We rent delivery robots to hospitals. We need a wheeled indoor robot with one locked cabinet that takes medicines, instruments and linen between pharmacy, stores and wards, so that nurses stay on the ward. It shares corridors and lifts with patients, beds and trolleys. Each unit passes from one hospital to the next: it gets bumped, leaned on and wiped daily with disinfectant, and our technicians repair it on site. Scuffed outside parts must be replaceable singly, and the battery must come out while the robot stands on its wheels.

The cabinet must stay locked if power fails, yet open with a key. The door must stay where it is left. A latching emergency stop is required, and touching a person in front must stop the robot. It reports to our fleet server by mobile network.

This is a middle-priced product: cost matters, but a unit out of service costs us more. The maker is a small robot builder with its own assembly floor and the trade's usual suppliers of castings, machining, mouldings, sheet work, formed and printed plastics, wiring, electronics, drives and sensors.

| Need | Target or limit |
|---|---|
| Volume | 150 a year |
| Payload | 30 kg, up to 10 kg of it on an upper level |
| Cabinet | at least 40 litres |
| Length, width, height | at most 800, 650, 1,350 mm |
| Turning on the spot | within a 1.0 m circle |
| Empty mass | at most 75 kg |
| Speed | at least 1 m/s |
| Run on one charge | 8 hours |
| Sills, lift gaps | 10 mm step, laden |
| Push at 1.15 m height, any side | 80 N without falling |
| Push on the edge of the fully open door | 150 N without damage |
| Stairs | stops short from full speed, also on a mopped floor |
| Existing wall dock | two level sprung contacts, 54 and 74 mm above the floor, plus on top, 10 A |

---

**Grip, with or without a load**

The hard part is a tall, narrow box that gains half its own weight when it is filled. I aim at 60 kg empty. Adding up the pieces gives nearer 67 kg, so the forces below use 67 kg, or about 950 N laden.

To turn within 1 m, the driven axle must lie near the middle of the length. Two driven wheels there, with castors at the corners, turn the robot about its own centre. Three wheels would always stand firm, but a tower this narrow needs support at all four corners. Six wheels fixed to one frame would leave a driven wheel hanging over the first dip. Sprung driven wheels would follow the floor, but a spring set for the empty robot gives too little grip when it is laden.

I therefore join each driven wheel to the rear castor behind it by a rocker. Its pivot lies 85 mm behind the axle, and the castor touches the floor 255 mm behind the axle, so in forward travel the wheel takes two thirds of the pivot's load. Laden, the two driven wheels bear about 500 N and the rear castors about 250 N. The front castors, fast to the chassis, bear about 200 N. With both driven wheels on a 15 mm sill, the rockers turn 5.2° against the chassis. Rubber stops allow 6.3° nose up and 3.9° nose down.

At a square 10 mm step, a 75 mm castor wheel needs 0.93 times its load as push. The drive's pull tips the rockers, so the rear pair then bears 290 N and needs 270 N. Grip gives 0.6 × 460 = 276 N, hardly more, and peak torque gives 2 × 15 N m / 0.085 m = 350 N. A driven wheel climbs the same step with 250 N × 40 mm = 10 N m. On the level, rolling and 0.5 m/s² of acceleration ask for about 70 N, or 3 N m a wheel against 6 N m rated.

I buy 170 mm hub motors with encoder and spring brake. Two geared motors of some 160 mm each would almost meet in the 328 mm between the rockers. At 135 rpm the hubs give 1.2 m/s.

Each rocker is milled from aluminium plate 36 mm thick, so that bush seat and axle slot are cut in one set-up. The axle's upper flat bears on the rocker, and a clamp presses on the lower one. Two M6 screws at 10 N m pull about 8.3 kN each, and on a flat 7.7 mm wide that holds at least 60 N m against the motor's 15. The same pull bends the 10 mm clamp to about 180 MPa. At 8 mm it would pass 280 MPa and yield.

A hardened 20 mm shaft crosses the chassis and carries both rockers. The wheel stands 53 mm outside its rocker, so the shaft sees 375 N × 20 mm + 250 N × 53 mm = 21 N m, or 26 MPa.

**A frame under a removable tower**

The chassis is one 4 mm steel plate, laser-cut and folded to a hat. It takes the front castors, shaft posts and pillars with no weld to straighten. Four pillars of 30 mm slotted aluminium profile carry a 6 mm deck, and four more carry the roof. At 150 a year, sawn profile and laser-cut plate need no tools. A folded, welded cabinet would be stiffer, but every bracket would then need its own hole or weld. Here slot nuts take most of them.

The cabinet lies mostly behind the axle, so the 7.5 kg battery goes ahead of it, behind the nose. With the nose and two tray screws off, it lifts 4 mm and slides out forward. It holds 25.6 V × 30 Ah = 768 Wh, which gives 8.2 hours at 75 W from four fifths of its charge.

**The door people lean on**

The door opens to 105°. A push of 150 N at its edge, 343 mm from the pivot, is held by a stay with a lever of 70 mm, so the stay pulls 730 N. The stainless stay is 3 mm thick with 9.8 mm of width left beside its slot, which gives 25 MPa. Inside the door, aluminium hinge blocks reach 260 mm from the pivot, so that the pull spreads along the bonded rim instead of peeling one corner. Friction washers hold the door where it is left.

The skin is ABS and the inner panel aluminium. Over 20 K their ends shift by nearly 0.4 mm, so a 1 mm bead of elastic polyurethane joins them. The bolt is on the frame, so no wire crosses the hinge. A spring keeps it thrown without power, and a key in the right side draws it by a cord.

**Covers for a hard life**

Injection moulds for covers up to 740 mm high can't be earned back at this volume. Shell and waist curve only one way, so they are cut flat from 3 mm ABS and bent hot over one shared form. Nose, tail and arches curve both ways, and door skin and top have walls all round, so these are vacuum formed. The door's sides and the top have 3° of draft.

Formed parts vary, so blocks and printed nylon rails are screwed to a master frame and most covers are bonded to them there. The white side panels take most scrapes, and each comes off with two screws. Nose and tail also come off singly. Light strips and tail lamps are screwed to their covers, with lock nuts behind, because a bonded one would take its cover with it when it cracks. A lamp is changed with the tail off, a strip with top and front panel off.

**Seeing, stopping, charging**

Two laser scanners look out of slots front and rear. Three depth cameras, four ultrasonic sensors and four stair sensors fill the gaps. A rubber edge runs along the nose. One stop button sits at the rear and one in the front panel. Each has two contacts, one for each of two drive relays in series, so one welded contact can't keep the drives alive.

Two nickel-plated brass bars meet the dock. Struts from the chassis stand 0.5 mm behind their plate, so after that much give the chassis takes the dock's push, not the cover's brackets.

Cables rise through 32 mm grommets that pass every plug. Motor leads leave the hollow axles in a loop for the rockers' swing.

Chassis, rockers and electronics are built first, and the tower aside. It is lowered onto the pillars and screwed down, the rear screws from inside the cabinet. Front panel, top, cabinet floor, battery, nose, tail and side panels follow.

**Against the brief**

Six changes are not in the model that follows yet, and each of them holds up its release: a damper on each rocker, a safety-rated front scanner at shin height, a safety edge that reaches round the arches, a waist that comes off under the standing tower, ears that are screwed on from outside, and a battery sized for the mean draw over a shift.

- Size: met. Length is about 727 mm from safety edge to charging bars, width 560 mm and height 1,213 mm.
- Turning: met. The ends of the safety edge sweep a circle of about 860 mm.
- Cabinet: met, with 48 litres in all and about 44 below the door stay.
- Mass: to be weighed. I expect 60 to 67 kg.
- Speed: met, at 1.0 m/s. The hubs could do 1.2 m/s, but the controller holds them back for the stairs.
- Payload: to be tested, with 20 kg on the floor and 10 kg on the shelf.
- Eight hours: missed if it drives without a break. At 75 W the margin is small, 768 Wh × 0.8 / 8 h − 75 W = 1.8 W, and the safety-rated scanner may take all of it. With the brakes held open, computer, brakes and 12 V units draw 25.6 V × 1.8 A + 12 V × 2.5 A = 76 W before the motors pull. The mean draw over a shift has to be worked out, the battery sized for it, and the run tested.
- 10 mm sills: to be tested. The rear castors leave hardly any grip to spare, and a 15 mm step needs a run-up. If the driven wheels slip, the rear castors need larger wheels.
- 80 N push: missed as it stands, if the push is sudden. Sideways, the empty robot's wheels lift at about 650 N × 0.19 m / 1.15 m = 107 N. Backward, the front castors already lift at about 50 N. The rockers then meet their stops, and the rear castors should hold it to about 100 N. It rocks before it resists, which is the price of the rockers. Each rocker needs a damper, so that a sudden push gathers no speed. Its force and place have to be worked out, and what it costs on sills has to be tested.
- Door push: to be tested. The metal is lightly stressed; the bead is what I want to see.
- Stairs: to be tested. From 1.2 m/s I estimate 660 mm to stop on a mopped floor, and the sensors see 700 mm ahead. That spares too little, so the controller holds top speed to 1.0 m/s, which takes 100 mm + 540 mm / 1.44 = 475 mm.
- Touching a person: missed at full speed, and at the arches at any speed. At a creep of 0.2 m/s it would run on 20 mm + 15 mm on a mopped floor, and the edge gives 20 mm, so near obstacles the controller holds it to 0.1 m/s, for 14 mm. But the other sensors must slow the robot first, so the front scanner must be a dearer, safety-rated one that needs no computer. From the present slot its beam, 409 mm up, would pass over feet and anyone who has fallen, so it must sit at shin height. How to make room for it ahead of the battery has to be worked out. The edge is also too short, 430 mm on a robot 560 mm wide: a leg that meets an arch beside it stops nothing, so it must reach round the arches.
- Emergency stop: met by two latching buttons. Someone pinned in front can't reach the one at the rear, so the second is in the front panel, 700 mm up.
- Dock: met in position, with the middles of the bars 54 and 74 mm above the floor and plus on top. Contact at 10 A is to be tested.
- Lock and key, the door's friction, mobile link, disinfectant on acrylic and ABS, above all round the light strips' screws, and repair on site: to be tested. A wheel change needs the robot raised, because the clamp screws are reached from below, and lifting the tower off means cutting the sealant round the cabinet's floor.
- Battery out while the robot stands: met, forward with the nose off.
- Outside parts replaceable singly: partly missed. Side panels, nose, tail, light strips and tail lamps are, but the waist is held between arches and deck until the tower is lifted. The waist must be parted, and its blocks and dovetail keys made to let go sideways, so that it comes off under the standing tower; where to part it has to be worked out. The shell isn't free either, as its foot screws lie behind the waist and must be within reach once that is off. The ears are screwed on from inside the shell, and must take their screws from outside.
- Price: not costed. That has to be done before release.

design.py (build123d, millimetres) builds the pieces and their assembly, and ends with product, the parts list, where each made piece names the folder of its shop programs. Its other words: bodies: what moves as one, the first standing still; joins: how the copies of a body hold; joints: a tree, each at 0 in the pose drawn; stops: copies that meet at the end of a range; loops: pins that close a linkage; rolls: how it runs on the floor; cables: drawn only; order: each copy with the way it comes from, and how far; show: about six seconds of the product at work; along: threaded on before the wire is fixed; carries: the load of its use; yearly: how many are made in a year; spec: the ratings, loads, sizes and flows of such a product; drives: what moves each axis; tools: tool points with their payload. Part 1 of 5:

FILE: design.py
"""Hospital delivery robot with one locked cabinet. It drives toward +y; the door is at the rear."""

import functools
import math

from build123d import *


# ---- Plan that tower, waist and door share
WALL = 3  # all ABS covers
GAP = 0.5  # seam between covers
GLUE = 0.1  # bond line
HALF = 228  # half width of tower and waist
REAR_Y = -266  # crown of the bowed rear
BOW_R = 400
BOW_ANGLE = 28  # half angle of the bow
CORNER_R = 58
SKIRT_Z = 42  # lower edge of all base covers
SEAM_Z = 445  # silver shell on black waist
FOOT_Z = 461  # the seam at the flared front
SEAM_RISES_Y = -10

# ---- Tower
RIM_Z = 1184  # top of the shell at the rear
RIM_SLOPE = 12.5
CAP_HEIGHT = 30  # at the rear
CAP_FALL = 3  # the cap's top falls so much faster than the rim
CAP_FRONT = (76, 30, 640)  # where its sides end, corner and bow radius
SHELL_EDGE = [(64, 1115), (103, 585), (195, FOOT_Z)]  # front edge of the shell, y and z
FRONT_EDGE = [(440, 217.5), (535, 152), (1130, 70)]  # z and y of the front panel at its sides
FRONT_BOW = 42
STRIP_T = 6
STRIP_LAP = 12  # the light strip's tongue behind the shell
STRIP_SCREW_Z = (520, 620, 760, 900, 1040)  # clear of the speakers, which the shell passes
OPENING_HALF = 190
OPENING_Z = (476, 1059)
EAR_AT = (-51, 1053)  # y, z
EAR_RING_D, EAR_RING_H = 128, 6
EAR_BAND_D, EAR_BAND_H = 104, 16
EAR_CAP_D, EAR_FACE_D, EAR_CAP_H = 108, 82, 20
EAR_PCD = 70
GRILLE_Y = -48
GRILLE_Z = (706, 832)
GRILLE_HOLE, GRILLE_PITCH, GRILLE_RINGS = 2.2, 6.5, 4
GRILLE_ROW = (5, 12)  # holes between the two grilles, and their pitch
STOP_Z = 1105
STOP_CUP_D, STOP_CUP_DEEP = 37, 16  # latched, the head still stands 7 out for the fingers that twist it
FRONT_STOP_Z = 700  # of the second button, in the front panel, for someone whom the nose pins
RELEASE_AT = (-135, 725)  # y and z of the cylinder whose key draws the bolt without power, in the right side
RELEASE_PLATE = 40  # the square of steel that keeps it from turning
SCREEN_WINDOW = (219, 138, 4)  # 10.1 inch
SCREEN_AT = 250  # from the rear, down the cap
EYE_Z, EYE_WINDOW = 938, (140, 52, 8)  # of the two front cameras
EYE_PANE_R, EYE_PANE_LAP = 860, 6

# ---- Door
DOOR_Z = (479, 1056)
DOOR_NOSE_R = 13
PIVOT_X = -165
DOOR_DRAFT = 3
DOOR_OPEN = 87
DOOR_MOST = 105
RECESS_X, RECESS_Z, RECESS_FLOOR_Y = 106, (842, 962), -213
PULL_X = (108.5, 122, 139)  # its back, the end of its foot, its lip

# ---- Base covers
SCAN_SLOT_Z = (388, 418)
SCAN_SLOT_END_Y = -12
NOSE_EDGE = [(20, 338), (85, 331), (135, 314), (190, 286), (238, 251), (270, 282), (303, 293), (392, 246), (480, 190)]  # z and y at the nose's sides
NOSE_BOW = [(20, 14), (110, 28), (300, 45), (480, 42)]  # z and bow
SONARS, SONAR_D = [(x, 80) for x in (-150, -50, 50, 150)], 18  # x and z, where the nose is upright, so that they look level
FRONT_CLIFF, CLIFF_D = (150, 280), 12  # x and z, under the nose's overhang: they see the floor 700 ahead of the castors
SAFETY_EDGE, SAFETY_EDGE_Z, SAFETY_EDGE_LEAD = (430, 22, 30), 54, (125, 6)  # length, height, depth; x and diameter of its lead's hole
TAIL_TOP_Z = 360
TAIL_HALF = 172
TAIL_CROWN = [(20, -339), (95, -335), (165, -314), (215, -291), (256, REAR_Y), (380, REAR_Y)]  # z and y in the middle
TAIL_BOW = [(20, 18), (100, 21), (165, 24), (215, 28), (256, 39), (380, 39)]  # z, and how far it falls back at TAIL_HALF
TAIL_SLOT = (292, 161, 193)  # width, lower and upper edge
KEY_Z = 119
PANEL_HOLE = 16.2  # for 16 mm switches, IEC 60947-5-1
BARREL_FLATS, BARREL_PLAY = 13.5, 0.2  # both key cylinders have two flats, and sit in double-D holes
WINDOW_Z, WINDOW = 411, (222, 30)
LAMP_X, LAMP_Z = (162, 190.5), (44, 248)
LAMP_SCREW_X, LAMP_SCREW_Z = LAMP_X[0] - 5.5, (62, 126, 190)
PLATE_EDGE = [(138, SKIRT_Z), (138, 45), (129, 52), (120, 89)]  # x and z; its foot flares
PLATE_FIELD, BAR_END_GAP = (172, 38, 1), 4  # the sunk field round the bars, and how far their slots run on
PLATE_FACE_Y = -341
BAR_Z, BAR_SIZE = (54, 74), (156, 10, 8)
BAR_SEAT_Y, SPIGOT_Y = -336, -330  # floor of the bars' pockets, back of the plate
PANEL_X, PANEL_CROWN_Y, PANEL_R, PANEL_LEAN = 280, 60, 2600, 4  # the white panels lie on a leaning cylinder
ARCH_ROOT_X = 191
ARCH_MARGIN, ARCH_EDGE_R = 8, 5
ARCH_RAILS = [  # y and z of: the white panel's edge, the arch at the waist, the arch at its root
    ((305, 0), (328, 0), (338, 0)), ((304, 42), (326, 42), (336, 42)), ((299, 84), (321, 87), (331, 89)), ((286, 129), (305, 134), (314, 138)),
    ((259, 177), (277, 189), (285, 196)), ((219, 220), (239, 243), (247, 253)), ((159, 259), (177, 293), (183, 308)), ((93, 279), (102, 318), (104, 334)),
    ((20, 280), (22, 315), (22, 329)), ((-49, 263), (-58, 281), (-60, 288)), ((-108, 235), (-122, 255), (-137, 261)), ((-157, 202), (-182, 236), (-214, 246)),
    ((-194, 166), (-226, 207), (-256, 217)), ((-224, 124), (-259, 150), (-289, 155)), ((-248, 80), (-283, 90), (-309, 93)), ((-262, 42), (-295, 42), (-316, 42)),
    ((-274, 2), (-304, -4), (-320, -8))]
ARCH_OPENING = [(252, 0), (252, 108), (228, 160), (148, 230), (102, 243), (84, 237), (42, 237), (20, 250), (-56, 226), (-140, 176), (-188, 118), (-200, 92), (-200, 0)]
PANEL_SCREWS = [(63, 250), (-218, 73)]  # y, z
ARCH_SCREW = (275, 73)  # under the panel
VENT_AT, VENT_SLOT, VENT_PITCH, VENT_COUNT = (61, 220), (14, 2.2), (18, 7), (5, 4)

sin, cos, tan = (lambda a, f=f: f(math.radians(a)) for f in (math.sin, math.cos, math.tan))
BOW_Y = REAR_Y + BOW_R  # centre of the bow
CORNER_X = HALF - CORNER_R
FLAT = (CORNER_X - (BOW_R - CORNER_R) * sin(BOW_ANGLE)) / cos(BOW_ANGLE)  # between bow and corner
CORNER_Y = BOW_Y - (BOW_R - CORNER_R) * cos(BOW_ANGLE) + FLAT * sin(BOW_ANGLE)
PIVOT_Y = BOW_Y - math.sqrt((BOW_R - DOOR_NOSE_R) ** 2 - PIVOT_X ** 2)
HINGE_R = 9  # round end of the hinge blocks
DOOR_BACK_Y = PIVOT_Y + HINGE_R  # where the inner panel lies
DOOR_BOND = 1  # a bead of elastic glue lets the skin grow and shrink on the panel
DOOR_RIM_Y = DOOR_BACK_Y - DOOR_BOND
DOOR_MID_Z = sum(DOOR_Z) / 2
SIDES = (-1, 1)
UP, DOWN = (Align.CENTER, Align.CENTER, Align.MIN), (Align.CENTER, Align.CENTER, Align.MAX)

# ---- Stock and holes
STEEL_T = 4  # chassis, battery tray and bridge
SHEET_T = 3  # tray, stays, brackets, door frame and striker
THIN_T = 2  # liner, door panel, ledges, light carriers and screen frame
PLATE_T = 6  # deck, roof and arch brackets
BEND_R = 4  # inside radius on the brake
CLEAR = {3: 3.4, 4: 4.5, 5: 5.5, 6: 6.6, 8: 9}  # clearance holes, ISO 273 medium
CORE = {3: 2.5, 4: 3.3, 5: 4.2, 6: 5, 8: 6.8}  # tap drills; a tapped hole is drawn at its major diameter
PILOT = 3.4  # for thread-forming screws 4.2
LEAD_IN = 0.3  # of reamed seats
EDGE_BREAK = 0.3  # of the large plates' cut edges, which are drawn square
CLIP_T, CLIP_LEG = 1.2, 8  # a P-clip's band, and from its cable's side to its screw

# ---- Chassis
CHASSIS_ENDS, CHASSIS_STEP_Y = (-282, 308), 115
CHASSIS_HALF = (146, 200, 220)  # between the rockers' tails, between the wheels, and over the front castors
CHIN_HALF, CHIN_Y, CHIN_Z = 112, CHASSIS_ENDS[1] + BEND_R + STEEL_T, 72  # the flange that is turned down at the front: its face and lower edge
WELL_HALF, FLOOR_Z = 139, 39  # middle of the well's walls, top of its floor
CASTOR_X, CASTOR_Y = 182, (-225, 260)  # as far out as they can swing inside the covers
CASTOR_H, CASTOR_D, CASTOR_TRAIL = 100, 75, 30
CASTOR_PLATE, CASTOR_PITCH = (77, 67, 2.5), (61.5, 51.5)
END_Z = CASTOR_H + STEEL_T  # top of the chassis' two ends
BATTERY, BATTERY_PITCH, BATTERY_Y = (200, 150, 180), (160, 100), 210  # behind the nose, where it balances door and cabinet over the axle
BATTERY_TRAY_Y, BATTERY_TRAY_OPENING, BATTERY_TRAY_SCREW = (148, 302), (130, 90), (40, 294)
KEY_HOLE_D = 11  # passes a screw and its key
MOTOR_LEAD_D, MOTOR_CLIP_AT = 7, (124, 87)  # x and z, on the well's rear wall
TAIL_STRUT_X, TAIL_STRUT_Z, STRUT_SOCKET = 71, sum(BAR_Z) / 2, (21, 6)  # two struts take the dock's push from the charging plate to that wall; diameter and depth

# ---- Drive and suspension
# On each side a rocker, the wheel carrier, joins the drive wheel to the rear castor; the front castors are fast to the chassis.
# So the drive wheels bear half of the weight, empty or laden and on any floor, and all four corners stand firm.
WHEEL_D, WHEEL_W, WHEEL_X = 170, 50, 235
AXLE_Z, AXLE_D, AXLE_FLATS = WHEEL_D / 2, 16, 14
ROCKER_Y, ROCKER_Z = -85, 64  # its pivot, a third of the way from the wheel to the trailing castor
CARRIER_W, CARRIER_Y, CARRIER_TOP_Z, CARRIER_R = 36, (-180, 60), 110, 4  # in line with the castors; the radius of its corners
CARRIER_NOSE_Z, CARRIER_TAIL_Z, CARRIER_BELLY = 68, 78, (30, 18)  # its underside at both ends; length and depth of the belly under the pivot
CLAMP, CLAMP_SCREW_Y, CLAMP_THREAD_L = (CARRIER_W, 52, 10), 17, 18  # it bridges the axle's flat; its screws are tightened to 10 N m
CLAMP_NOTCH = (CLAMP[1] + 6, AXLE_Z - 6)  # its width and its top
ARM_STEP_Y, ARM_SCREW_Y, ARM_THREAD_L = -120, (-168, -137), 16  # the castor's arm lies in a step of the carrier
SHAFT_D, SHAFT_THREAD_L, ROCKER_PLAY = 20, 16, 0.25  # hardened shaft, h6, across the chassis; the play at each flange
ROCKER_BUSH = (23, 16.5, 30, 1.5)  # plastic bush in H7: seat, length, and its flange's diameter and thickness
ROCKER_WASHER = (30, 8.4, 1.5)
SHAFT_L = 2 * (CASTOR_X + CARRIER_W / 2 + ROCKER_BUSH[3] + ROCKER_PLAY)
ROCKER_POST, ROCKER_POST_PITCH, SET_SCREW_L = (20, 50), 34, 10
BRIDGE, BRIDGE_OPENING, BRIDGE_RISE = (384, 180), (304, 130), 150
BRIDGE_Z = FLOOR_Z + BRIDGE_RISE
BRIDGE_POST_AT = (CASTOR_X - CARRIER_W / 2 - ROCKER_BUSH[3] - ROCKER_PLAY - ROCKER_POST[0] / 2, 80)  # the rocker posts stand behind, on the same line
BUMP_D, BUMP_H, BUMP_R, BUMP_Y = 25, 20, 3, 38  # a stop under the carrier's nose and one over it: any wheel may stand on a 15 mm sill
SPACER_D, SPACER_THREAD_L, SPACER_L = 16, 14, 44

# ---- Electronics
MOUNT_X, MOUNT_Y, MOUNT_H = 172, 82, 15
TRAY, TRAY_Z = (380, 184), BRIDGE_Z + STEEL_T + MOUNT_H
TRAY_TOP_Z = TRAY_Z + SHEET_T
FAN_Y, FAN_Z, FAN_PITCH = 101, TRAY_TOP_Z + 42, 50
DRIVER, DRIVER_X = (97, 150, 31), -135
COMPUTER, COMPUTER_X = (110, 150, 50), 128
UNIT_PITCH, UNIT_FLANGE_T = (50, 170), 2  # the mounting flanges of both
BOARD_T, BOARD_RISE, BOARD_EDGE = 2, 10, 5  # thickness, standoffs, holes from the edge
POWER_BOARD, POWER_BOARD_AT = (136, 170), (-8, 0)
POWER_PLUGS = {"battery": (-4, -74), "drive": (-60, -40), "key": (22, -38), "charge": (61, -44), "computer": (61, -14), "computer bus": (61, 2),
               "left lamp": (61, 18), "right lamp": (61, 30), "rear cliff": (61, 47), "front cliff": (36, 77), "sonars": (18, 77), "fan": (2, 77),
               "edge": (-11, 77), "stop": (-26, 77), "front stop": (-36, 60), "trunk": (-46, 77), "battery bus": (-61, 58),
               "driver bus": (-61, 36), "brakes": (-61, -2)}
TOWER_BOARD, TOWER_BOARD_AT = (110, 80), (62, -140)
TOWER_PLUGS = {"trunk": (-34, 32), "screen": (-12, 33), "left strip": (1, 33), "right strip": (14, 33), "right ear": (27, 33), "right speaker": (40, 33),
               "lock": (48, 14), "contact": (48, 0), "modem": (-48, -14), "left ear": (-48, 0), "left speaker": (-48, 14)}
MODEM, MODEM_AT, MODEM_PITCH = (100, 80, 28), (-90, -155), (70, 50)
SCANNER_D, SCANNER_PITCH, SCANNER_BASE_T = 70, 64, 6
SCANNER_Y, SCANNER_RISE = (-236, 188), (40, 30)  # rear and front, and their standoffs
CAMERA, CAMERA_PITCH = (90, 25, 25), 45
EYE_DIP, EYE_RISE = 35, 22  # one front camera looks down, at the floor from 250 before the nose; one looks up, and sees the robot's whole height from the nose on
EYE_SCREW_Z, EYE_BENDS, EYE_REACH = 944, 32, 19  # their bracket: its middle, between its bends, and from a bend to a camera
CAMERA_BACK_Y, CAMERA_SCREW = -232, (25, -207)  # the rear camera and its bracket
SPEAKER_X, SPEAKER_CUT, SPEAKER_PITCH = 216, 61, 53
LED_X, LED_Z, LED_W, LED_T = 209, (595, 1045), 8, 1.6  # the face that carries a long LED strip, and the strip
LIGHT_TAB_Z, LIGHT_TAB_W = (650, 990), 30
LAMP_DEEP = WALL + 3  # of a tail lamp, under the cover's outside
SCREEN, SCREEN_BACK = (240, 160, 4), (150, 100, 15)  # its glass, and the case behind it
SCREEN_SCREW_Y, SCREEN_FRAME_OPENING = 36, (110, 50)

# ---- Frame and cabinet
PROFILE, PROFILE_LIP = 30, 2.1  # 30 x 30, slot 8
DECK_Z, ROOF_Z = OPENING_Z[0] - PLATE_T, OPENING_Z[1]  # undersides
SILL_Z, ATTIC_Z = DECK_Z + PLATE_T, ROOF_Z + PLATE_T
PLATE_HALF_X, PLATE_CORNER_R = 219, 44
DECK_FRONT = [(PLATE_HALF_X, 175), (160, 211), (50, 228)]
ROOF_FRONT = [(PLATE_HALF_X, 64), (170, 94), (70, 112)]
REAR_PILLAR, FRONT_PILLAR = (125, -165), (80, 112)  # the rear ones are screwed to the deck from inside the cabinet
PIN_D, PIN_L, PIN_OUT, PIN_HOLE = 4, 16, 4, 4.2  # a spring pin in each end of a profile places and clocks it
POST_X, POST_Y = 175, (-140, 45)
CABINET_Y, POST_PITCH = sum(POST_Y) / 2, POST_Y[1] - POST_Y[0]
DECK_GROMMET, DECK_GROMMET_D = (40, 110), (40, 32)  # hole and bore: they pass every plug
ROOF_GROMMET, ATTIC_GROMMET, GROMMET_D, GROMMET_NOTCH = (60, 96), (175, -112), (20, 15), 8  # the front ones are slit, and lie in open notches
LINER_HALF, LINER_BACK_Y, LINER_R = POST_X - PROFILE / 2, 82, 10  # outside, and the inside radius
LEDGE, LEDGE_Y, LEDGE_SCREW = 20, (-186, 70), 11  # angle 20 x 20 x 2, from lip to lip of a shelf; its screws lie so far under its top
LEDGE_Z = (496.5, 760, 900)  # the floor is bonded to the lowest pair, and the shelf rests on either of the others
CABINET_FLOOR_Z = LEDGE_Z[0] + GLUE + PLATE_T  # flush with the sill, so that a spill is wiped straight out
SHELF_T, SHELF_HALF, SHELF_Y, SHELF_LIP = 1.5, 155, (-190, 74), 15
SHELF_HOLE_IN = 25  # from its edges: four holes hold it down while it is chamfered, and hang it in the passivating bath
SHELF_TILT = 30  # at which shelf and floor pass the door frame
RISER_D, RISER_CLIP_Z = 10, 800  # two bundles of cables, clipped behind the liner
FRAME_Y, FRAME_HALF = -196, 200  # its outer face
FRAME_BACK_Y = FRAME_Y + SHEET_T
FRAME_OPENING, FRAME_OPENING_R = ((-140, 154), (CABINET_FLOOR_Z, 1038)), 15  # x and z
JAMB = [(181, FRAME_Y), (181, -213), (190, -213), (FRAME_HALF, -208), (FRAME_HALF, FRAME_Y)]
JAMB_END_AT, JAMB_THREAD_L = (190, -203.5), 14
JAMB_SCREW_X, JAMB_SCREW_Z = 185, (DOOR_MID_Z - 81, DOOR_MID_Z + 81)  # their heads show beside the door
SEAL_W, SEAL_T, SEAL_WALL = 10, 12, 1.5  # hollow D of closed-cell EPDM with a smooth skin; the door squeezes it by a quarter, with about 30 N at the pull
SEAL_X, SEAL_Z = (-150, 164), (485, 1051)  # outside of its frame

# ---- Hinges, door stay and lock
HINGE_L, HINGE_H, HINGE_BOSS_H = 260, 34, 8.5  # the block spreads the stay's pull along the door's bonded rim
HINGE_SEAT_D, HINGE_SEAT, HINGE_THREAD_L = 6.05, 4, 16
LUG, LUG_X, LUG_PITCH, LUG_PIN_Y = (40, 25, 12), 100, 24, -188  # the stay's lug, so far from the pivot
HINGE_SCREW_X, HINGE_SCREW_Z = (8, HINGE_L - 10, LUG_X - LUG_PITCH / 2, LUG_X + LUG_PITCH / 2), 36
HINGE_Z = (SILL_Z + 1, ROOF_Z - 1.5)  # on the lower bush's flange, and 0.5 under the upper one
PIVOT_BUSH_D = 8  # plastic bush 6 x 8 x 6 in H7
DOOR_STAY_W, COLLAR_D, COLLAR_H, COLLAR_FLANGE, COLLAR_PLAY = 20, 10, 3.5, (16, 1.5), 0.2
LUG_Z = HINGE_Z[1] - HINGE_SCREW_Z  # its middle
COLLAR_Z = LUG_Z + LUG[2] / 2
STAY_WASHER, WAVE_WASHER = (20, 10.5, 2), (13.6, 10.6, 0.3, 4.4)  # outside, bore, thickness, and working height
WAVE_TURNS, HALF_WAVES, CREST_GAP = 4, 5, 0.02  # the wave washer is coiled crest to crest, 6.6 high when free; half waves in a turn
FRICTION_Z = COLLAR_Z + (COLLAR_H + SHEET_T) / 2 + STAY_WASHER[2]  # under the post: nylon, stay, nylon, steel and wave washer
FRICTION_H = 3 * STAY_WASHER[2] + SHEET_T + WAVE_WASHER[3]
STAY_POST_AT, STAY_POST_D, STAY_POST_L, STAY_POST_THREAD_L = (-30, -170), 20, ROOF_Z - FRICTION_Z, 12
LOCK_Z, LOCK_X, LOCK, LOCK_SCREW, LOCK_THREAD_L = 790, 177, (36, 24, 30), (188, 20), 9
LOCK_NOTCH = (27, 50)  # in the liner: the lock comes out through it
LOCK_COVER, LOCK_COVER_Z, LOCK_COVER_PITCH = (63, 60), 792, 34
BOLT, BOLT_Y, BOLT_STROKE, BOLT_BEVEL = 10, -181, 10, (4.5, 5)  # thrown, its whole bevel lies behind the striker's face
STRIKER_X, STRIKER_H, STRIKER_SCREW = 170.5, 30, (146, 8)
STRIKER_BEND_Y, STRIKER_LIP, STRIKER_LIP_ANGLE = -166.5, 11, 40  # its lip meets the bolt 3 inside the bevel's end
LOCK_MOUTH_X, LOCK_MOUTH_H = (165, 176.5), STRIKER_H + 4
GUARD_H, GUARD_T, GUARD_SCREW = 90, 8, (172, 32)  # the rebate round the mouth, 1 short of the shut door
CONTACT_AT, MAGNET_Z = (170, 640), 630  # x and z of the door contact; the magnet lies before one end of its reed

# ---- What holds the covers
# Blocks, rails and posts are screwed to a master frame, and each cover is bonded to them there, on shims, with a gap-filling methacrylate.
BLOCK, BLOCK_L = (22, 25), (25, 44)  # of the shell and of the waist
HEAD_BLOCK_GAP = 2  # under the roof: the shell stands on the deck, and is only pinned at its head
BLOCK_X = HALF - WALL - GLUE - BLOCK[0] / 2
BLOCK_HOLE_X = BLOCK_X - 3
WAIST_BLOCK_Y, FOOT_BLOCK_Y, HEAD_BLOCK_Y = (-120, 130), (-80, 90), (-140, 35)
STAY_Z, STAY_SCREW_Z = 348, (288, 330)
TAIL_FLOOR_Z, TAIL_FLOOR_END = TAIL_SLOT[1] - WALL, (188, -190)  # under the rear scanner's slot
NOSE_FLOOR_RISE, NOSE_FLOOR_END_Y, NOSE_FLOOR_SCREW_Y, NOSE_FLOOR_NOTCH = 30, -25, (160, 245), (100, 130)  # under the front one's
NOSE_FLOOR_Z = STAY_Z + SHEET_T + NOSE_FLOOR_RISE
BULKHEAD_TOP_Z, BULKHEAD_NOTCH = 464, (10, 422)  # the notch passes the scanner's lead, above the slot
DOVETAIL, DOVETAIL_Y, DOVETAIL_L, DOVETAIL_PLAY = (10, 14, 24), 215, 24, 0.2  # depth, neck and head of the keys that hold the waist's wings
RAIL_POST_D = 12
RAILS = {  # half width, z of the bonded strip, x and y of the posts, z of their seat
    "foot": (115, (SILL_Z, 494), (100, 203), SILL_Z), "head": (115, (ATTIC_Z, ATTIC_Z + 14), (100, 97), ATTIC_Z), "brow": (165, (438, 456), (150, 198), DECK_Z),
    "upper tail": (140, (330, STAY_Z), (REAR_PILLAR[0], -225), STAY_Z)}
PEG_D, PEG_L = 6, 6
NOSE_RAIL_HALF, NOSE_POST_D, NOSE_SPIGOT_D, NOSE_HOLE_D, NOSE_WELL = 120, 16, 12, 12.5, (8.6, 4)  # a screw's well, and the floor under its head
NOSE_RAILS = {"upper": ((297, 315), (FRONT_PILLAR[0], 306), 290), "lower": ((65, 96), (100, 85), CHIN_Y)}  # z of the strip, x and z of the screws, y of their seat
TAIL_RAIL_HALF, TAIL_RAIL_Z, TAIL_LUG, TAIL_SCREW_Z = 120, (140, TAIL_FLOOR_Z - GLUE), (16, 6), 171  # the tail's two screws are reached through its slot
TAIL_BRACKET_AT, TAIL_BRACKET_W, TAIL_BRACKET_SCREWS = (108, -244), 22, (16, 38)
REAR_CLIFF_DIP, REAR_CLIFF_BEND_Z, REAR_CLIFF_REACH = 32, 190, 19  # they look out of the slot, at the floor 370 behind the castors
CAP_POST_X, CAP_POST_Y = 140, (-95, 40)
BRACKET_W, BRACKET_SCREW_AT = 20, (56, 90)  # arch brackets; the front ones' screws, from the arch
BRACKET_BLOCK, BRACKET_BLOCK_AT, BRACKET_BLOCK_PITCH = (22, BRACKET_W, 25), 125, 12  # the rear ones stand on blocks, and pass over the castor's arm
ARCH_STAY_X = (162, 182)


# ================================================================ Shapes that several pieces use

def block(xs, ys, zs):
    """A box between two values on each axis."""
    low = [min(v) for v in (xs, ys, zs)]
    return Solid.make_box(*(max(v) - min(v) for v in (xs, ys, zs)), Plane(low))


def steps(a, b, count):
    return [a + (b - a) * k / (count - 1) for k in range(count)]


def rounded_run(table, at, blend):
    """The value at a place on straight runs through the table's points, their corners blended."""
    slopes = [(b[1] - a[1]) / (b[0] - a[0]) for a, b in zip(table, table[1:])]
    bends = sum((q - p) * blend * math.log1p(math.exp((at - corner) / blend)) for p, q, (corner, _) in zip(slopes, slopes[1:], table[1:]))
    return table[0][1] + slopes[0] * (at - table[0][0]) + bends


def fold(points, radii):
    """Straights and arcs of a line whose corners are rounded: (start, middle, end, radius), the radius 0 on a straight."""
    points, runs = [Vector(p) for p in points], []
    start = points[0]
    for before, corner, after, r in zip(points, points[1:], points[2:], radii):
        a, b = (corner - before).normalized(), (after - corner).normalized()
        half = a.get_angle(b) / 2
        enter, leave = corner - a * r * tan(half), corner + b * r * tan(half)
        runs += [(start, (start + enter) / 2, enter, 0), (enter, corner + (b - a).normalized() * r * (1 / cos(half) - 1), leave, r)]
        start = leave
    return runs + [(start, (start + points[-1]) / 2, points[-1], 0)]


def fold_edges(runs):
    return [Edge.make_three_point_arc(a, m, b) if r else Edge.make_line(a, b) for a, m, b, r in runs if (b - a).length > 1e-6]


def rounded_polygon(points, radii):
    radii = radii if isinstance(radii, list) else [radii] * len(points)
    start = (Vector(points[0]) + Vector(points[-1])) / 2
    return Face(Wire(fold_edges(fold([start, *points, start], radii))))


def bent_section(points, radii, t):
    """The section of a sheet t thick, bent along this middle line."""
    with BuildSketch() as section:
        with BuildLine():
            for side in (Side.LEFT, Side.RIGHT):
                rim = []
                for k, p in enumerate(points):
                    ways = [(Vector(b) - Vector(a)).normalized() for a, b in zip(points, points[1:])][max(k - 1, 0):k + 1]
                    along = (ways[0] + ways[-1]).normalized()
                    rim.append(Vector(p) + Vector(-along.Y, along.X) * (t / 2 if side == Side.LEFT else -t / 2) / along.dot(ways[0]))
                turns = [math.copysign(t / 2, (b - a).cross(c - b).Z) for a, b, c in zip(rim, rim[1:], rim[2:])]
                add(fold_edges(fold(rim, [r - s if side == Side.LEFT else r + s for r, s in zip(radii, turns)])))
                if side == Side.LEFT:
                    left = rim
            Line(left[0], rim[0])
            Line(left[-1], rim[-1])
        make_face()
    return section.sketch.face()


def across(face, x0, x1):
    """A shape drawn in y and z, drawn out along x."""
    return Solid.extrude(Plane.YZ.offset(x0) * face, (x1 - x0, 0, 0))


def lengthwise(face, y0=-400, y1=400):
    """A shape drawn in x and z, drawn out along y."""
    return Solid.extrude(Plane.XZ.offset(-y0) * face, (0, y1 - y0, 0))


def oblong(width, height, r, at=(0, 0)):
    return rounded_polygon([(at[0] + a * width / 2, at[1] + b * height / 2) for a, b in ((-1, -1), (1, -1), (1, 1), (-1, 1))], r)


def double_d(d, flats, r=0):
    """A circle with two flats, which face along x."""
    with BuildSketch() as shape:
        Circle(d / 2)
        Rectangle(flats, d + 1, mode=Mode.INTERSECT)
        if r:
            fillet(shape.vertices(), r)
    return shape.sketch.face()


def bore(at, way, d, length):
    """A round hole or pin that reaches length to both sides of a point."""
    way = Vector(way).normalized()
    return Solid.make_cylinder(d / 2, 2 * length, Plane(Vector(at) - way * length, z_dir=way))


def facing(at, way, x=None):
    """A place whose z points this way."""
    return Plane(at, x_dir=x, z_dir=way).location


def plan_line(front_y, inset=WALL / 2):
    """Corners and radii of the U that tower and waist are bent to."""
    x, apex = HALF - inset, BOW_Y - (BOW_R - inset) / cos(BOW_ANGLE)
    y = apex + x * tan(BOW_ANGLE)
    return [(-x, front_y), (-x, y), (0, apex), (x, y), (x, front_y)], [CORNER_R - inset, BOW_R - inset, CORNER_R - inset]


def plan_stations(front_y, step=16):
    """Points along the outside of that U, from the middle of the rear along +x, with the outward direction."""
    bow = [(Vector(0, BOW_Y), BOW_R, a) for a in steps(0, BOW_ANGLE, 13)]
    corner = [(Vector(CORNER_X, CORNER_Y), CORNER_R, a) for a in steps(BOW_ANGLE, 90, 9)[1:]]
    side = [(Vector(CORNER_X, y), CORNER_R, 90) for y in steps(CORNER_Y, front_y, round((front_y - CORNER_Y) / step))[1:]]
    return [(centre + Vector(sin(a), -cos(a)) * r, Vector(sin(a), -cos(a))) for centre, r, a in bow + corner + side]


def beyond_edge(stations, heights, reach):
    """All that lies above (or below) an edge of the U, cut square to the sheet."""
    rails = [Edge.make_spline([p + n * out + Vector(0, 0, z) for (p, n), z in zip(stations, heights)], parameters=list(range(len(stations))))
             for out in (2, -WALL - 2)]
    return Solid.extrude(Face.make_surface_from_curves(*rails), (0, 0, reach))


def bow_cutter(half, z0, z1, r):
    """An opening in the bowed rear, half wide outside, cut square to the sheet."""
    angle = math.degrees(math.asin(half / BOW_R))
    with BuildPart() as cutter:
        with BuildSketch(Plane((0, BOW_Y, 0), (-sin(angle), -cos(angle), 0), (-cos(angle), sin(angle), 0))):
            with Locations((BOW_R, (z0 + z1) / 2)):
                Rectangle(16, z1 - z0)
        revolve(axis=Axis((0, BOW_Y, 0), (0, 0, 1)), revolution_arc=2 * angle)
        if r:
            fillet([e for e in cutter.edges() if abs(e.length - 16) < 0.01], r)
    return cutter.part


def rim_z(y):
    return RIM_Z - (y - REAR_Y) * tan(RIM_SLOPE)


def end_bow(x, half):
    """1 in the middle of a front cover and 0 at its sides: the crown of an ellipse."""
    height = lambda v: math.sqrt(1 - (v / (half + 14)) ** 2)
    return (height(x) - height(half)) / (1 - height(half))


def front_y(x, z):
    return rounded_run(FRONT_EDGE, z, 10) + FRONT_BOW * end_bow(x, HALF - STRIP_T)


def nose_y(x, z):
    return rounded_run(NOSE_EDGE, z, 6) + rounded_run(NOSE_BOW, z, 25) * end_bow(x, HALF - WALL)


def tail_y(x, z):
    return rounded_run(TAIL_CROWN, z, 7) + rounded_run(TAIL_BOW, z, 7) * (x / TAIL_HALF) ** 2


END_COVERS = {front_y: (HALF, 445, 1125, 1), nose_y: (HALF + 3, 25, 475, 1), tail_y: (205, 25, 375, -1)}  # half width, from, to, outward along y


def on_cover(surface, x, z, depth=0):
    """A point so deep under an end cover, and the outward direction there."""
    out = Vector(surface(x - 0.5, z) - surface(x + 0.5, z), 1, surface(x, z - 0.5) - surface(x, z + 0.5)).normalized() * END_COVERS[surface][3]
    return Vector(x, surface(x, z), z) - out * depth, out


def cover_face(surface, depth, z0, z1):
    half = END_COVERS[surface][0]
    net = [[on_cover(surface, half * sin(a) / sin(70), z, depth)[0] for a in steps(-70, 70, 25)] for z in steps(z0, z1, round((z1 - z0) / 9))]
    return Face.make_surface_from_array_of_points(net, tol=0.02)


@functools.cache
def behind(surface, depth):
    """All that lies more than depth under an end cover's outside."""
    _, z0, z1, way = END_COVERS[surface]
    return Solid.extrude(cover_face(surface, depth, z0, z1), (0, -way * 260, 0))


def layer(surface, outline, outer, inner):
    """What an outline in x and z cuts from an end cover between two depths."""
    return (lengthwise(outline) & behind(surface, outer)) - behind(surface, inner)


PANEL_AXIS = Plane((PANEL_R / cos(PANEL_LEAN) - PANEL_X, PANEL_CROWN_Y, SKIRT_Z), (0, 1, 0), (sin(PANEL_LEAN), 0, cos(PANEL_LEAN)))


def on_panel(y, z, depth=0):
    """A point so deep under the left white panel's outside, and the outward direction there."""
    reach = math.sqrt((PANEL_R - depth) ** 2 - (y - PANEL_CROWN_Y) ** 2)
    point = Vector(PANEL_AXIS.origin.X - reach / cos(PANEL_LEAN) + (z - SKIRT_Z) * tan(PANEL_LEAN), y, z)
    return point, Vector(-reach * cos(PANEL_LEAN), y - PANEL_CROWN_Y, reach * sin(PANEL_LEAN)).normalized()


def panel_seat(y, z, depth):
    """The same, reached square to the panel from a place on its outside."""
    point, out = on_panel(y, z)
    return point - out * depth, out


@functools.cache
def arch_rail(k):
    return Edge.make_spline([row[k] for row in ARCH_RAILS], parameters=list(range(len(ARCH_RAILS))))


def arch_row(u):
    """Points across the left arch at station u: from its root over the band and round the shoulder onto the land under the panel."""
    edge, waist, root = (Vector(arch_rail(k).geom_adaptor().Value(u)) for k in range(3))
    along = Vector(arch_rail(0).geom_adaptor().DN(u, 1)).normalized()
    out = Vector(along.Y, -along.X)
    land = lambda inward: on_panel(*tuple(edge - out * inward)[:2], WALL)[0]
    rails = [Vector(-ARCH_ROOT_X, root.X, root.Y), Vector(-HALF, waist.X, waist.Y), land(-ARCH_MARGIN)]
    band = lambda x: sum((p * math.prod((x - q.X) / (p.X - q.X) for q in rails if q is not p) for p in rails), Vector())
    corner = rails[2]
    start, end = band(corner.X + ARCH_EDGE_R), land(ARCH_EDGE_R + 1 - ARCH_MARGIN)
    row = [band(x) for x in steps(7 - ARCH_ROOT_X, start.X, 10)]
    row += [start * (1 - t) ** 2 + corner * 2 * t * (1 - t) + end * t * t for t in steps(0, 1, 7)[1:]]
    return row + [land(v) for v in (2, 7, 14, 24, 36, 50, 64)]


@functools.cache
def arch_face(depth):
    net = [arch_row(u) for u in steps(0, len(ARCH_RAILS) - 1, 65)]
    if depth:
        near = lambda i, j: net[min(max(i, 0), len(net) - 1)][min(max(j, 0), len(net[0]) - 1)]
        way = lambda p, a, b: sum(((v - w).normalized() for v, w in ((b, p), (p, a)) if (v - w).length), Vector())
        net = [[p - way(p, near(i - 1, j), near(i + 1, j)).cross(way(p, near(i, j - 1), near(i, j + 1))).normalized() * -depth
                 for j, p in enumerate(row)] for i, row in enumerate(net)]
    return Face.make_surface_from_array_of_points(net, tol=0.03)


def under_arch(depth):
    return Solid.extrude(arch_face(depth), (120, 0, 0))


def arch_top(point):
    """Height of the arch under a point of the waist."""
    return max(p.Z for p, _ in arch_face(0).find_intersection_points(Axis((-abs(point.X), point.Y, 500), (0, 0, -1))))


def mirrored(part):
    with BuildPart() as other:
        add(mirror(part, Plane.YZ, mode=Mode.PRIVATE))
    return other.part


def pairs(x, *ys):
    """Places left and right of the middle."""
    return [(side * x, y) for side in SIDES for y in ys]


def grid(pitch, at=(0, 0)):
    """The four corners of a hole pattern."""
    return [(at[0] + a * pitch[0] / 2, at[1] + b * pitch[1] / 2) for a in SIDES for b in SIDES]


def holes(points, d):
    """Through holes along z in the piece that is being built."""
    return [Solid.make_cylinder(d / 2, 2400, Plane((x, y, -1200))) for x, y in points]


def blind_thread(at, way, d, depth):
    """A tapped hole with the drilled core that runs on beyond it."""
    place = Plane(at, z_dir=way)
    return [Solid.make_cylinder(d / 2, depth, place), Solid.make_cylinder(CORE[d] / 2, depth + d * 0.7, place)]


def lead_in(at, way, d):
    """The chamfer at the mouth of a hole that runs this way."""
    return Solid.make_cone(d / 2 + LEAD_IN, d / 2 - LEAD_IN, 2 * LEAD_IN, Plane(at, z_dir=way))


def turned(*outline):
    """A solid of revolution about z, from its outline in r and z."""
    return Solid.revolve(Plane.XZ * Face(Wire.make_polygon(outline)), 360, Axis.Z)


def ring(outer_d, inner_d, z0, z1):
    return turned((inner_d / 2, z0), (outer_d / 2, z0), (outer_d / 2, z1), (inner_d / 2, z1))


# ================================================================ Tower covers

def grille_holes():
    rings = [(k * GRILLE_PITCH, 60 * i / max(k, 1)) for k in range(GRILLE_RINGS + 1) for i in range(max(6 * k, 1))]
    count, pitch = GRILLE_ROW
    row = [(GRILLE_Y, sum(GRILLE_Z) / 2 + (k - (count - 1) / 2) * pitch) for k in range(count)]
    return [(GRILLE_Y + r * cos(a), z + r * sin(a)) for z in GRILLE_Z for r, a in rings] + row


EAR_HOLES = [(EAR_PCD / 2 * sin(a), EAR_PCD / 2 * cos(a)) for a in (0, 120, 240)]
STRIP_SCREWS = [(rounded_run([(b, a) for a, b in SHELL_EDGE[::-1]], z, 6) - STRIP_LAP / 2, z) for z in STRIP_SCREW_Z]  # y and z, in the middle of the tongue
SHELL_LINE = plan_line(SHELL_EDGE[-1][0] + 5)
WAIST_LINE = plan_line(300)


def shell_side(lap=0):
    """All that lies behind the shell's front edge."""
    (y0, z0), (y1, z1), (y2, z2) = SHELL_EDGE
    return rounded_polygon([(-300, 1200), (-300, SEAM_Z), (SEAM_RISES_Y, SEAM_Z), (y2 + lap, z2), (y1 + lap, z1), (y0 + lap, z0), (y0 + lap, 1200)], [0, 0, 1200, 0, 60, 0, 0])


def make_shell():
    half = plan_stations(90)
    stations = [(Vector(-p.X, p.Y), Vector(-n.X, n.Y)) for p, n in half[:0:-1]] + half
    with BuildPart() as shell:
        extrude(bent_section(*SHELL_LINE, WALL), RIM_Z + 5, dir=(0, 0, 1))
        add(across(shell_side(), -HALF - 1, HALF + 1), mode=Mode.INTERSECT)
        add(beyond_edge(stations, [rim_z(p.Y) for p, _ in stations], 120), mode=Mode.SUBTRACT)
        add(bow_cutter(OPENING_HALF, *OPENING_Z, 6), mode=Mode.SUBTRACT)
        add(bore((0, REAR_Y, STOP_Z), (0, 1, 0), STOP_CUP_D + 4.4, 10), mode=Mode.SUBTRACT)
        add(across(double_d(PANEL_HOLE, BARREL_FLATS + BARREL_PLAY).moved(Pos(*RELEASE_AT)), HALF - 10, HALF + 1), mode=Mode.SUBTRACT)
        add([bore((0, y, z), (1, 0, 0), CLEAR[4], HALF + 1) for y, z in STRIP_SCREWS], mode=Mode.SUBTRACT)
        with BuildSketch(Plane.YZ):
            with Locations(grille_holes()):
                Circle(GRILLE_HOLE / 2)
            with Locations(EAR_AT):
                Circle(7)  # lead of the ear's light
                with Locations(EAR_HOLES):
                    Circle(4.5 / 2)
        extrude(amount=HALF + 1, both=True, mode=Mode.SUBTRACT)
    return shell.part


def make_release_plate():
    """Bonded inside the shell: it takes the torque of a wrong key or a screwdriver from the cylinder's flats."""
    with BuildPart() as plate:
        with BuildSketch():
            RectangleRounded(RELEASE_PLATE, RELEASE_PLATE, 4)
            add(double_d(PANEL_HOLE, BARREL_FLATS + BARREL_PLAY), mode=Mode.SUBTRACT)
        extrude(amount=THIN_T)
    return plate.part


def strip_outline():
    """The light strip with its tongue, in y and z."""
    front = [(front_y(HALF - STRIP_T, z), z) for z in [FOOT_Z, *steps(480, 600, 9), 700, 800, 900, 1000, 1108]]
    (y0, z0), (y1, z1), (y2, z2) = SHELL_EDGE
    top = (y0 + 0.5 - STRIP_LAP, front[-1][1])
    back = fold_edges(fold([top, (y1 - STRIP_LAP, z1), (y2 - STRIP_LAP, z2)], [60]))
    return Face(Wire([Edge.make_spline(front), Edge.make_line(front[-1], top), *back, Edge.make_line((y2 - STRIP_LAP, z2), front[0])]))


def strip_rebate():
    (y0, z0), (y1, z1), (y2, z2) = SHELL_EDGE
    low = (y2 + GAP + (y2 - y1) * 20 / (z1 - z2), z2 - 20)
    return rounded_polygon([(0, z0), (0, low[1]), low, (y1 + GAP, z1), (y0 + GAP, z0)], [0, 0, 0, 60, 0])


@functools.cache
def make_light_strip_left():
    with BuildPart() as strip:
        add(across(strip_outline(), -HALF, STRIP_T - HALF))
        add(across(strip_rebate(), -HALF - 1, WALL - HALF), mode=Mode.SUBTRACT)
        add([bore((-HALF, y, z), (1, 0, 0), CLEAR[4], 10) for y, z in STRIP_SCREWS], mode=Mode.SUBTRACT)
    return strip.part


def make_light_strip_right():
    return mirrored(make_light_strip_left())


def front_outline():
    half = HALF - STRIP_T - GLUE
    top = [(x, rim_z(front_y(x, 1100)) - GAP) for x in steps(half, -half, 15)]
    return Face(Wire([Edge.make_spline(top), *Wire.make_polygon([top[-1], (-half, FOOT_Z), (half, FOOT_Z), top[0]], close=False).edges()]))


def make_front_panel():
    with BuildPart() as panel:
        add(layer(front_y, front_outline(), 0, WALL))
        add(lengthwise(oblong(*EYE_WINDOW, (0, EYE_Z))), mode=Mode.SUBTRACT)
        add(bore(*on_cover(front_y, 0, FRONT_STOP_Z), PANEL_HOLE, 8), mode=Mode.SUBTRACT)
    return panel.part


EYE_POINT, EYE_OUT = on_cover(front_y, 0, EYE_Z, WALL + GLUE)
EYE_AXIS = Plane(EYE_POINT - EYE_OUT * EYE_PANE_R, (1, 0, 0), (0, -EYE_OUT.Z, EYE_OUT.Y))
EYE_PANE = [size + 2 * EYE_PANE_LAP for size in EYE_WINDOW[:2]]


def make_front_window():
    """Clear pane, bonded behind the front panel."""
    with BuildPart() as pane:
        with BuildSketch(EYE_AXIS):
            Circle(EYE_PANE_R)
            Circle(EYE_PANE_R - WALL, mode=Mode.SUBTRACT)
        extrude(amount=EYE_PANE[1], both=True)
        with BuildSketch(Plane(EYE_POINT, (1, 0, 0), EYE_OUT)):
            RectangleRounded(*EYE_PANE, 6)
        extrude(amount=20, both=True, mode=Mode.INTERSECT)
    return pane.part


CAP_PLACE = Location((0, REAR_Y, RIM_Z + GAP), (-RIM_SLOPE, 0, 0))  # the cap is drawn on its rim, from the rear
CAP_TOP = Plane((0, 0, CAP_HEIGHT), (1, 0, 0), (0, sin(CAP_FALL), cos(CAP_FALL)))


@functools.cache
def cap_body(inset, below=0):
    """The cap's outside, or with inset its inside."""
    stretch, (side_y, corner_r, bow_r) = 1 / cos(RIM_SLOPE), CAP_FRONT
    less = inset - 1 - below * tan(3)
    x = HALF - less
    corners, radii = plan_line(0, less)
    rear = [(px, (py - REAR_Y) * stretch) for px, py in corners[1:4]]
    turn = math.degrees(math.asin((HALF - corner_r) / (bow_r - corner_r))) - 0.5
    apex = (side_y + FRONT_BOW + 2 - REAR_Y) * stretch - bow_r + (bow_r - less) / cos(turn)
    front = [(x, apex - x * tan(turn)), (0, apex), (-x, apex - x * tan(turn))]
    with BuildPart() as body:
        outline = rounded_polygon(rear + front, [radii[0], radii[1] / stretch, radii[0], corner_r - less, bow_r - less, corner_r - less])
        extrude(outline.moved(Pos(0, 0, -below)), CAP_HEIGHT + 1 + below, dir=(0, 0, 1), taper=3)
        split(bisect_by=CAP_TOP.offset(-inset), keep=Keep.BOTTOM)
        fillet(body.faces().sort_by(Axis.Z)[-1].edges(), 6 - inset)
    return body.part


def make_cap():
    with BuildPart() as cap:
        add(cap_body(0))
        add(cap_body(WALL, 5), mode=Mode.SUBTRACT)
        extrude(oblong(*SCREEN_WINDOW, (0, SCREEN_AT)), CAP_HEIGHT, dir=(0, 0, 1), mode=Mode.SUBTRACT)
    return cap.part


def make_ear_ring():
    with BuildPart() as ring:
        Cylinder(EAR_RING_D / 2, EAR_RING_H, align=UP)
        fillet(ring.edges().sort_by(Axis.Z)[-1], 4)
        with Locations((0, 0, 2)):
            Cylinder(EAR_BAND_D / 2 + 0.3, EAR_RING_H, align=UP, mode=Mode.SUBTRACT)  # seat of the band
        Hole(7)
        with Locations(EAR_HOLES):
            Hole(4.5 / 2)
    return ring.part


def make_ear_band():
    with BuildPart() as band:
        with BuildSketch():
            Circle(EAR_BAND_D / 2)
            Circle(EAR_BAND_D / 2 - WALL, mode=Mode.SUBTRACT)
        extrude(amount=EAR_BAND_H + EAR_RING_H - 2)
    return band.part


def make_ear_cap():
    drop = EAR_BAND_H + EAR_RING_H - 2  # its three posts stand on the ring
    with BuildPart() as cap:
        for inset, mode in ((0, Mode.ADD), (2, Mode.SUBTRACT)):
            r, face, top = EAR_CAP_D / 2 - 2.5 * inset, EAR_FACE_D / 2 - inset, EAR_CAP_H - inset
            with BuildSketch(Plane.XZ):
                with BuildLine():
                    Polyline((face, top), (0, top), (0, 0), (r, 0))
                    RadiusArc((r, 0), (face, top), -24)
                make_face()
            revolve(axis=Axis.Z, mode=mode)
        with Locations([(x, y, -drop) for x, y in EAR_HOLES]):
            Cylinder(4.5, drop + EAR_CAP_H - 1, align=UP)
            Cylinder(3.3 / 2, 15, align=UP, mode=Mode.SUBTRACT)
    return cap.part

def make_stop_cup():
    """The well in which the stop button sits, with a flange that is bonded behind the shell."""
    with BuildPart() as cup:
        add(bore((0, REAR_Y, STOP_Z), (0, 1, 0), STOP_CUP_D + 19, WALL + 4) & Solid.make_cylinder(BOW_R - WALL - GLUE, 1200, Plane((0, BOW_Y, 0))))
        add(bore((0, REAR_Y, STOP_Z), (0, 1, 0), STOP_CUP_D + 4, STOP_CUP_DEEP + WALL) & Solid.make_cylinder(BOW_R, 1200, Plane((0, BOW_Y, 0))))
        add(bore((0, REAR_Y, STOP_Z), (0, 1, 0), STOP_CUP_D, STOP_CUP_DEEP), mode=Mode.SUBTRACT)
        add(bore((0, REAR_Y, STOP_Z), (0, 1, 0), PANEL_HOLE, 40), mode=Mode.SUBTRACT)
    return cup.part


# ================================================================ Door, drawn shut

HINGE_BOSS_D, PULL_HOLE = 11, 3.2
PULL_SCREWS = [((PULL_X[0] + PULL_X[1]) / 2, z) for z in (RECESS_Z[0] + 25, RECESS_Z[1] - 25)]


@functools.cache
def door_body(inset):
    """The door's outside, or with inset its inside; both run on past the rim."""
    back, r = DOOR_BACK_Y + 12, DOOR_NOSE_R - inset
    turn = math.degrees(math.asin(-PIVOT_X / (BOW_R - DOOR_NOSE_R)))
    nose = lambda side, a: (side * (r * sin(a) - PIVOT_X), PIVOT_Y - r * cos(a))
    heel = lambda side: (nose(side, 90 - DOOR_DRAFT)[0] + side * (back - nose(side, 90 - DOOR_DRAFT)[1]) * tan(DOOR_DRAFT), back)
    lean = lambda y: inset + (DOOR_BACK_Y - y) * tan(DOOR_DRAFT)
    with BuildPart() as recess:
        floor = oblong(140 + 2 * inset, RECESS_Z[1] - RECESS_Z[0] - 2 + 2 * inset, 9 + inset, (RECESS_X + 70, sum(RECESS_Z) / 2))
        extrude(Plane.XZ.offset(-RECESS_FLOOR_Y - inset) * floor, 50, dir=(0, -1, 0), taper=-DOOR_DRAFT)
        fillet(recess.faces().sort_by(Axis.Y)[-1].edges(), 1.5 + inset)
    with BuildPart() as body:
        with BuildSketch():
            with BuildLine():
                ThreePointArc(nose(-1, turn), (0, REAR_Y + inset), nose(1, turn))
                for side in SIDES:
                    ThreePointArc(nose(side, turn), nose(side, 60), nose(side, 90 - DOOR_DRAFT))
                    Line(nose(side, 90 - DOOR_DRAFT), heel(side))
                Line(heel(-1), heel(1))
            make_face()
        extrude(amount=DOOR_Z[1] + 10)
        side_view = [(y, DOOR_Z[0] + lean(y)) for y in (-280, back + 1)] + [(y, DOOR_Z[1] - lean(y)) for y in (back + 1, -280)]
        add(across(Face(Wire.make_polygon(side_view)), -200, 200), mode=Mode.INTERSECT)
        fillet([e for e in body.edges() if e.bounding_box().size.Z < 10 and e.center().Y < back - 1], 6 - inset)
        add(recess.part, mode=Mode.SUBTRACT)
        fillet(body.edges(Select.NEW), 4.5 - inset)
    return body.part


def make_door_skin():
    with BuildPart() as skin:
        add(door_body(0) & block((-200, 200), (-300, DOOR_RIM_Y), (0, 1200)))
        add(door_body(WALL), mode=Mode.SUBTRACT)
        for z in DOOR_Z:
            add(bore((PIVOT_X, PIVOT_Y, z), (0, 0, 1), HINGE_BOSS_D + 0.5, 6), mode=Mode.SUBTRACT)
        for x, z in PULL_SCREWS:
            add(bore((x, RECESS_FLOOR_Y, z), (0, 1, 0), PULL_HOLE, 5), mode=Mode.SUBTRACT)
    return skin.part


def make_door_bead():
    """Gunned onto the skin's primed rim; a jig holds the panel off the rim while it cures."""
    with BuildPart() as bead:
        add(door_body(0) & block((-200, 200), (DOOR_RIM_Y, DOOR_BACK_Y), (0, 1200)))
        add(door_body(WALL), mode=Mode.SUBTRACT)
    return bead.part


def make_door_pull():
    back, foot, lip = PULL_X
    flush = lambda inset: Solid.make_cylinder(BOW_R - inset, 1200, Plane((0, BOW_Y, 0)))
    with BuildPart() as pull:
        outline = rounded_polygon([(back, RECESS_Z[0] + 3.5), (lip, RECESS_Z[0] + 3.5), (lip, RECESS_Z[1] - 3.5), (back, RECESS_Z[1] - 3.5)], [7, 3, 3, 7])
        add(lengthwise(outline, REAR_Y, RECESS_FLOOR_Y) & flush(0))
        add(block((foot, lip + 1), (REAR_Y, 0), RECESS_Z) & flush(7), mode=Mode.SUBTRACT)  # room for the fingers
        for x, z in PULL_SCREWS:
            add(bore((x, RECESS_FLOOR_Y, z), (0, 1, 0), 2.3, 12), mode=Mode.SUBTRACT)
    return pull.part


# ================================================================ Base covers

def waist_side():
    """The waist from the side: its top, the tongue over the scanner's slot, and the nose."""
    edge = lambda z0, z1, count: [(nose_y(HALF - WALL, z), z) for z in steps(z0, z1, count)]
    brow, chin = edge(FOOT_Z - GAP, SCAN_SLOT_Z[1], 3), edge(SCAN_SLOT_Z[0], 215, 20)
    top = fold([chin[-1], (-300, 215), (-300, SEAM_Z - GAP), (SEAM_RISES_Y, SEAM_Z - GAP), (SHELL_EDGE[-1][0], FOOT_Z - GAP), brow[0]], [0, 0, 1200, 0])
    slot = fold([brow[-1], (SCAN_SLOT_END_Y + 8, SCAN_SLOT_Z[1]), (SCAN_SLOT_END_Y - 6, SCAN_SLOT_Z[0]), chin[0]], [10, 4])
    return Face(Wire([*fold_edges(top), Edge.make_spline(brow), *fold_edges(slot), Edge.make_spline(chin)]))


def make_waist():
    stations = [(p, n) for p, n in plan_stations(270) if p.X > ARCH_ROOT_X]
    saddle = beyond_edge(stations, [max(arch_top(p - n * inset) for inset in (0, WALL)) + GAP for p, n in stations], -150)
    with BuildPart() as waist:
        extrude(bent_section(*WAIST_LINE, WALL), FOOT_Z, dir=(0, 0, 1))
        add(across(waist_side(), -HALF - 1, HALF + 1), mode=Mode.INTERSECT)
        add(bow_cutter(stations[0][0].X + 0.5, 200, LAMP_Z[1] + 5, 0), mode=Mode.SUBTRACT)  # over the tail lamps
        add([saddle, saddle.mirror(Plane.YZ)], mode=Mode.SUBTRACT)  # it sits on the arches
        add(bow_cutter(TAIL_HALF + 2, 200, TAIL_TOP_Z + GAP, 3), mode=Mode.SUBTRACT)
        add(bow_cutter(WINDOW[0] / 2, WINDOW_Z - WINDOW[1] / 2, WINDOW_Z + WINDOW[1] / 2, 14.5), mode=Mode.SUBTRACT)
    return waist.part


def make_rear_window():
    """Dark pane of the rear camera, flush in the waist, bonded into its opening by the edge."""
    shell = lambda outer, inner: Solid.make_cylinder(BOW_R - outer, 500, Plane((0, BOW_Y, 0))) - Solid.make_cylinder(BOW_R - inner, 500, Plane((0, BOW_Y, 0)))
    with BuildPart() as pane:
        add(bow_cutter(WINDOW[0] / 2 - GLUE, WINDOW_Z - WINDOW[1] / 2 + GLUE, WINDOW_Z + WINDOW[1] / 2 - GLUE, 14.4) & shell(0, WALL))
    return pane.part


def nose_outline(z0, z1):
    return oblong(2 * (HALF - WALL - GAP), z1 - z0, 0, (0, (z0 + z1) / 2))


def make_brow():
    with BuildPart() as brow:
        add(layer(nose_y, nose_outline(SCAN_SLOT_Z[1], FOOT_Z - GAP), 0, WALL))
    return brow.part


NOSE_SENSORS = [(*at, SONAR_D) for at in SONARS] + [(*at, CLIFF_D) for at in pairs(*FRONT_CLIFF)]
NOSE_HOLES = [(*at, NOSE_HOLE_D) for _, screw, _ in NOSE_RAILS.values() for at in pairs(*screw)] + [(SAFETY_EDGE_LEAD[0], SAFETY_EDGE_Z, SAFETY_EDGE_LEAD[1])]


def make_nose():
    with BuildPart() as nose:
        add(layer(nose_y, nose_outline(SKIRT_Z, SCAN_SLOT_Z[0]), 0, WALL))
        add([bore(*on_cover(nose_y, x, z), d, 8) for x, z, d in NOSE_SENSORS], mode=Mode.SUBTRACT)
        add([bore((x, nose_y(x, z), z), (0, 1, 0), d, 10) for x, z, d in NOSE_HOLES], mode=Mode.SUBTRACT)
    return nose.part


def tail_outline():
    x, z = LAMP_X[0] - GAP, LAMP_Z[1] + GAP
    half = [(x, SKIRT_Z), (x, z), (TAIL_HALF, z), (TAIL_HALF, TAIL_TOP_Z)]
    return rounded_polygon(half + [(-a, b) for a, b in half[::-1]], [0, 4, 0, 3, 3, 0, 4, 0])


def tail_slot():
    width, z0, z1 = TAIL_SLOT
    return oblong(width, z1 - z0, 4, (0, (z0 + z1) / 2))


BAR_SCREW_X, BAR_THREAD_L = (-55, 55), 5
BAR_THREADS = [(x, 0) for x in (0, *BAR_SCREW_X)]  # the middle one takes the cable's terminal
BAR_SCREWS = [(x, z) for z in BAR_Z for x in BAR_SCREW_X]
TAIL_STRUTS = pairs(TAIL_STRUT_X, TAIL_STRUT_Z)


def tail_notch():
    return oblong(166, 80, 5, (0, SKIRT_Z))  # behind the charging plate


def key_hole():
    """It is cut level through the leaning cover, and so is a little longer than the barrel is thick."""
    return double_d(PANEL_HOLE + 0.6, BARREL_FLATS + BARREL_PLAY, 3.2).moved(Pos(0, on_cover(tail_y, 0, KEY_Z, WALL / 2)[0].Z))


def make_tail_cover():
    with BuildPart() as tail:
        add(layer(tail_y, tail_outline(), 0, WALL))
        add(lengthwise(tail_slot()), mode=Mode.SUBTRACT)
        add(lengthwise(tail_notch()), mode=Mode.SUBTRACT)
        add(lengthwise(key_hole()), mode=Mode.SUBTRACT)
        add([bore(*on_cover(tail_y, x, z), CLEAR[4], 8) for x, z in pairs(LAMP_SCREW_X, *LAMP_SCREW_Z)], mode=Mode.SUBTRACT)
    return tail.part


@functools.cache
def make_tail_lamp_left():
    (x0, x1), (z0, z1) = LAMP_X, LAMP_Z
    shape = lambda a, b, c, d, r: oblong(b - a, d - c, r, (-(a + b) / 2, (c + d) / 2))
    with BuildPart() as lamp:
        add(layer(tail_y, shape(x0, x1, z0, z1, 6), -2.5, LAMP_DEEP))
        add(layer(tail_y, shape(x0 - 11, x0 + 3, z0 + 8, z1 - 8, 3), WALL + 0.05, WALL + 2.5))  # flange behind the cover, for its screws
        add([bore(*on_cover(tail_y, -LAMP_SCREW_X, z), CLEAR[4], 10) for z in LAMP_SCREW_Z], mode=Mode.SUBTRACT)
        add(layer(tail_y, shape(x0 + 4, x1 - 4, z0 + 4, z1 - 4, 4), 0, WALL + 5), mode=Mode.SUBTRACT)  # channel for the LED strip
    return lamp.part


def make_tail_lamp_right():
    return mirrored(make_tail_lamp_left())


LAMP_LEAD_AT = (sum(LAMP_X) / 2, LAMP_Z[1] - 16)


@functools.cache
def make_lamp_back_left():
    """Closes the lamp's channel, and carries its LED strip facing the lens."""
    (x0, x1), (z0, z1) = LAMP_X, LAMP_Z
    with BuildPart() as back:
        add(layer(tail_y, oblong(x1 - x0 - 2, z1 - z0 - 2, 5, (-(x0 + x1) / 2, (z0 + z1) / 2)), LAMP_DEEP + GLUE, WALL + 5))
        add(bore(*on_cover(tail_y, -LAMP_LEAD_AT[0], LAMP_LEAD_AT[1], LAMP_DEEP), 5, 5), mode=Mode.SUBTRACT)
    return back.part


def make_lamp_back_right():
    return mirrored(make_lamp_back_left())
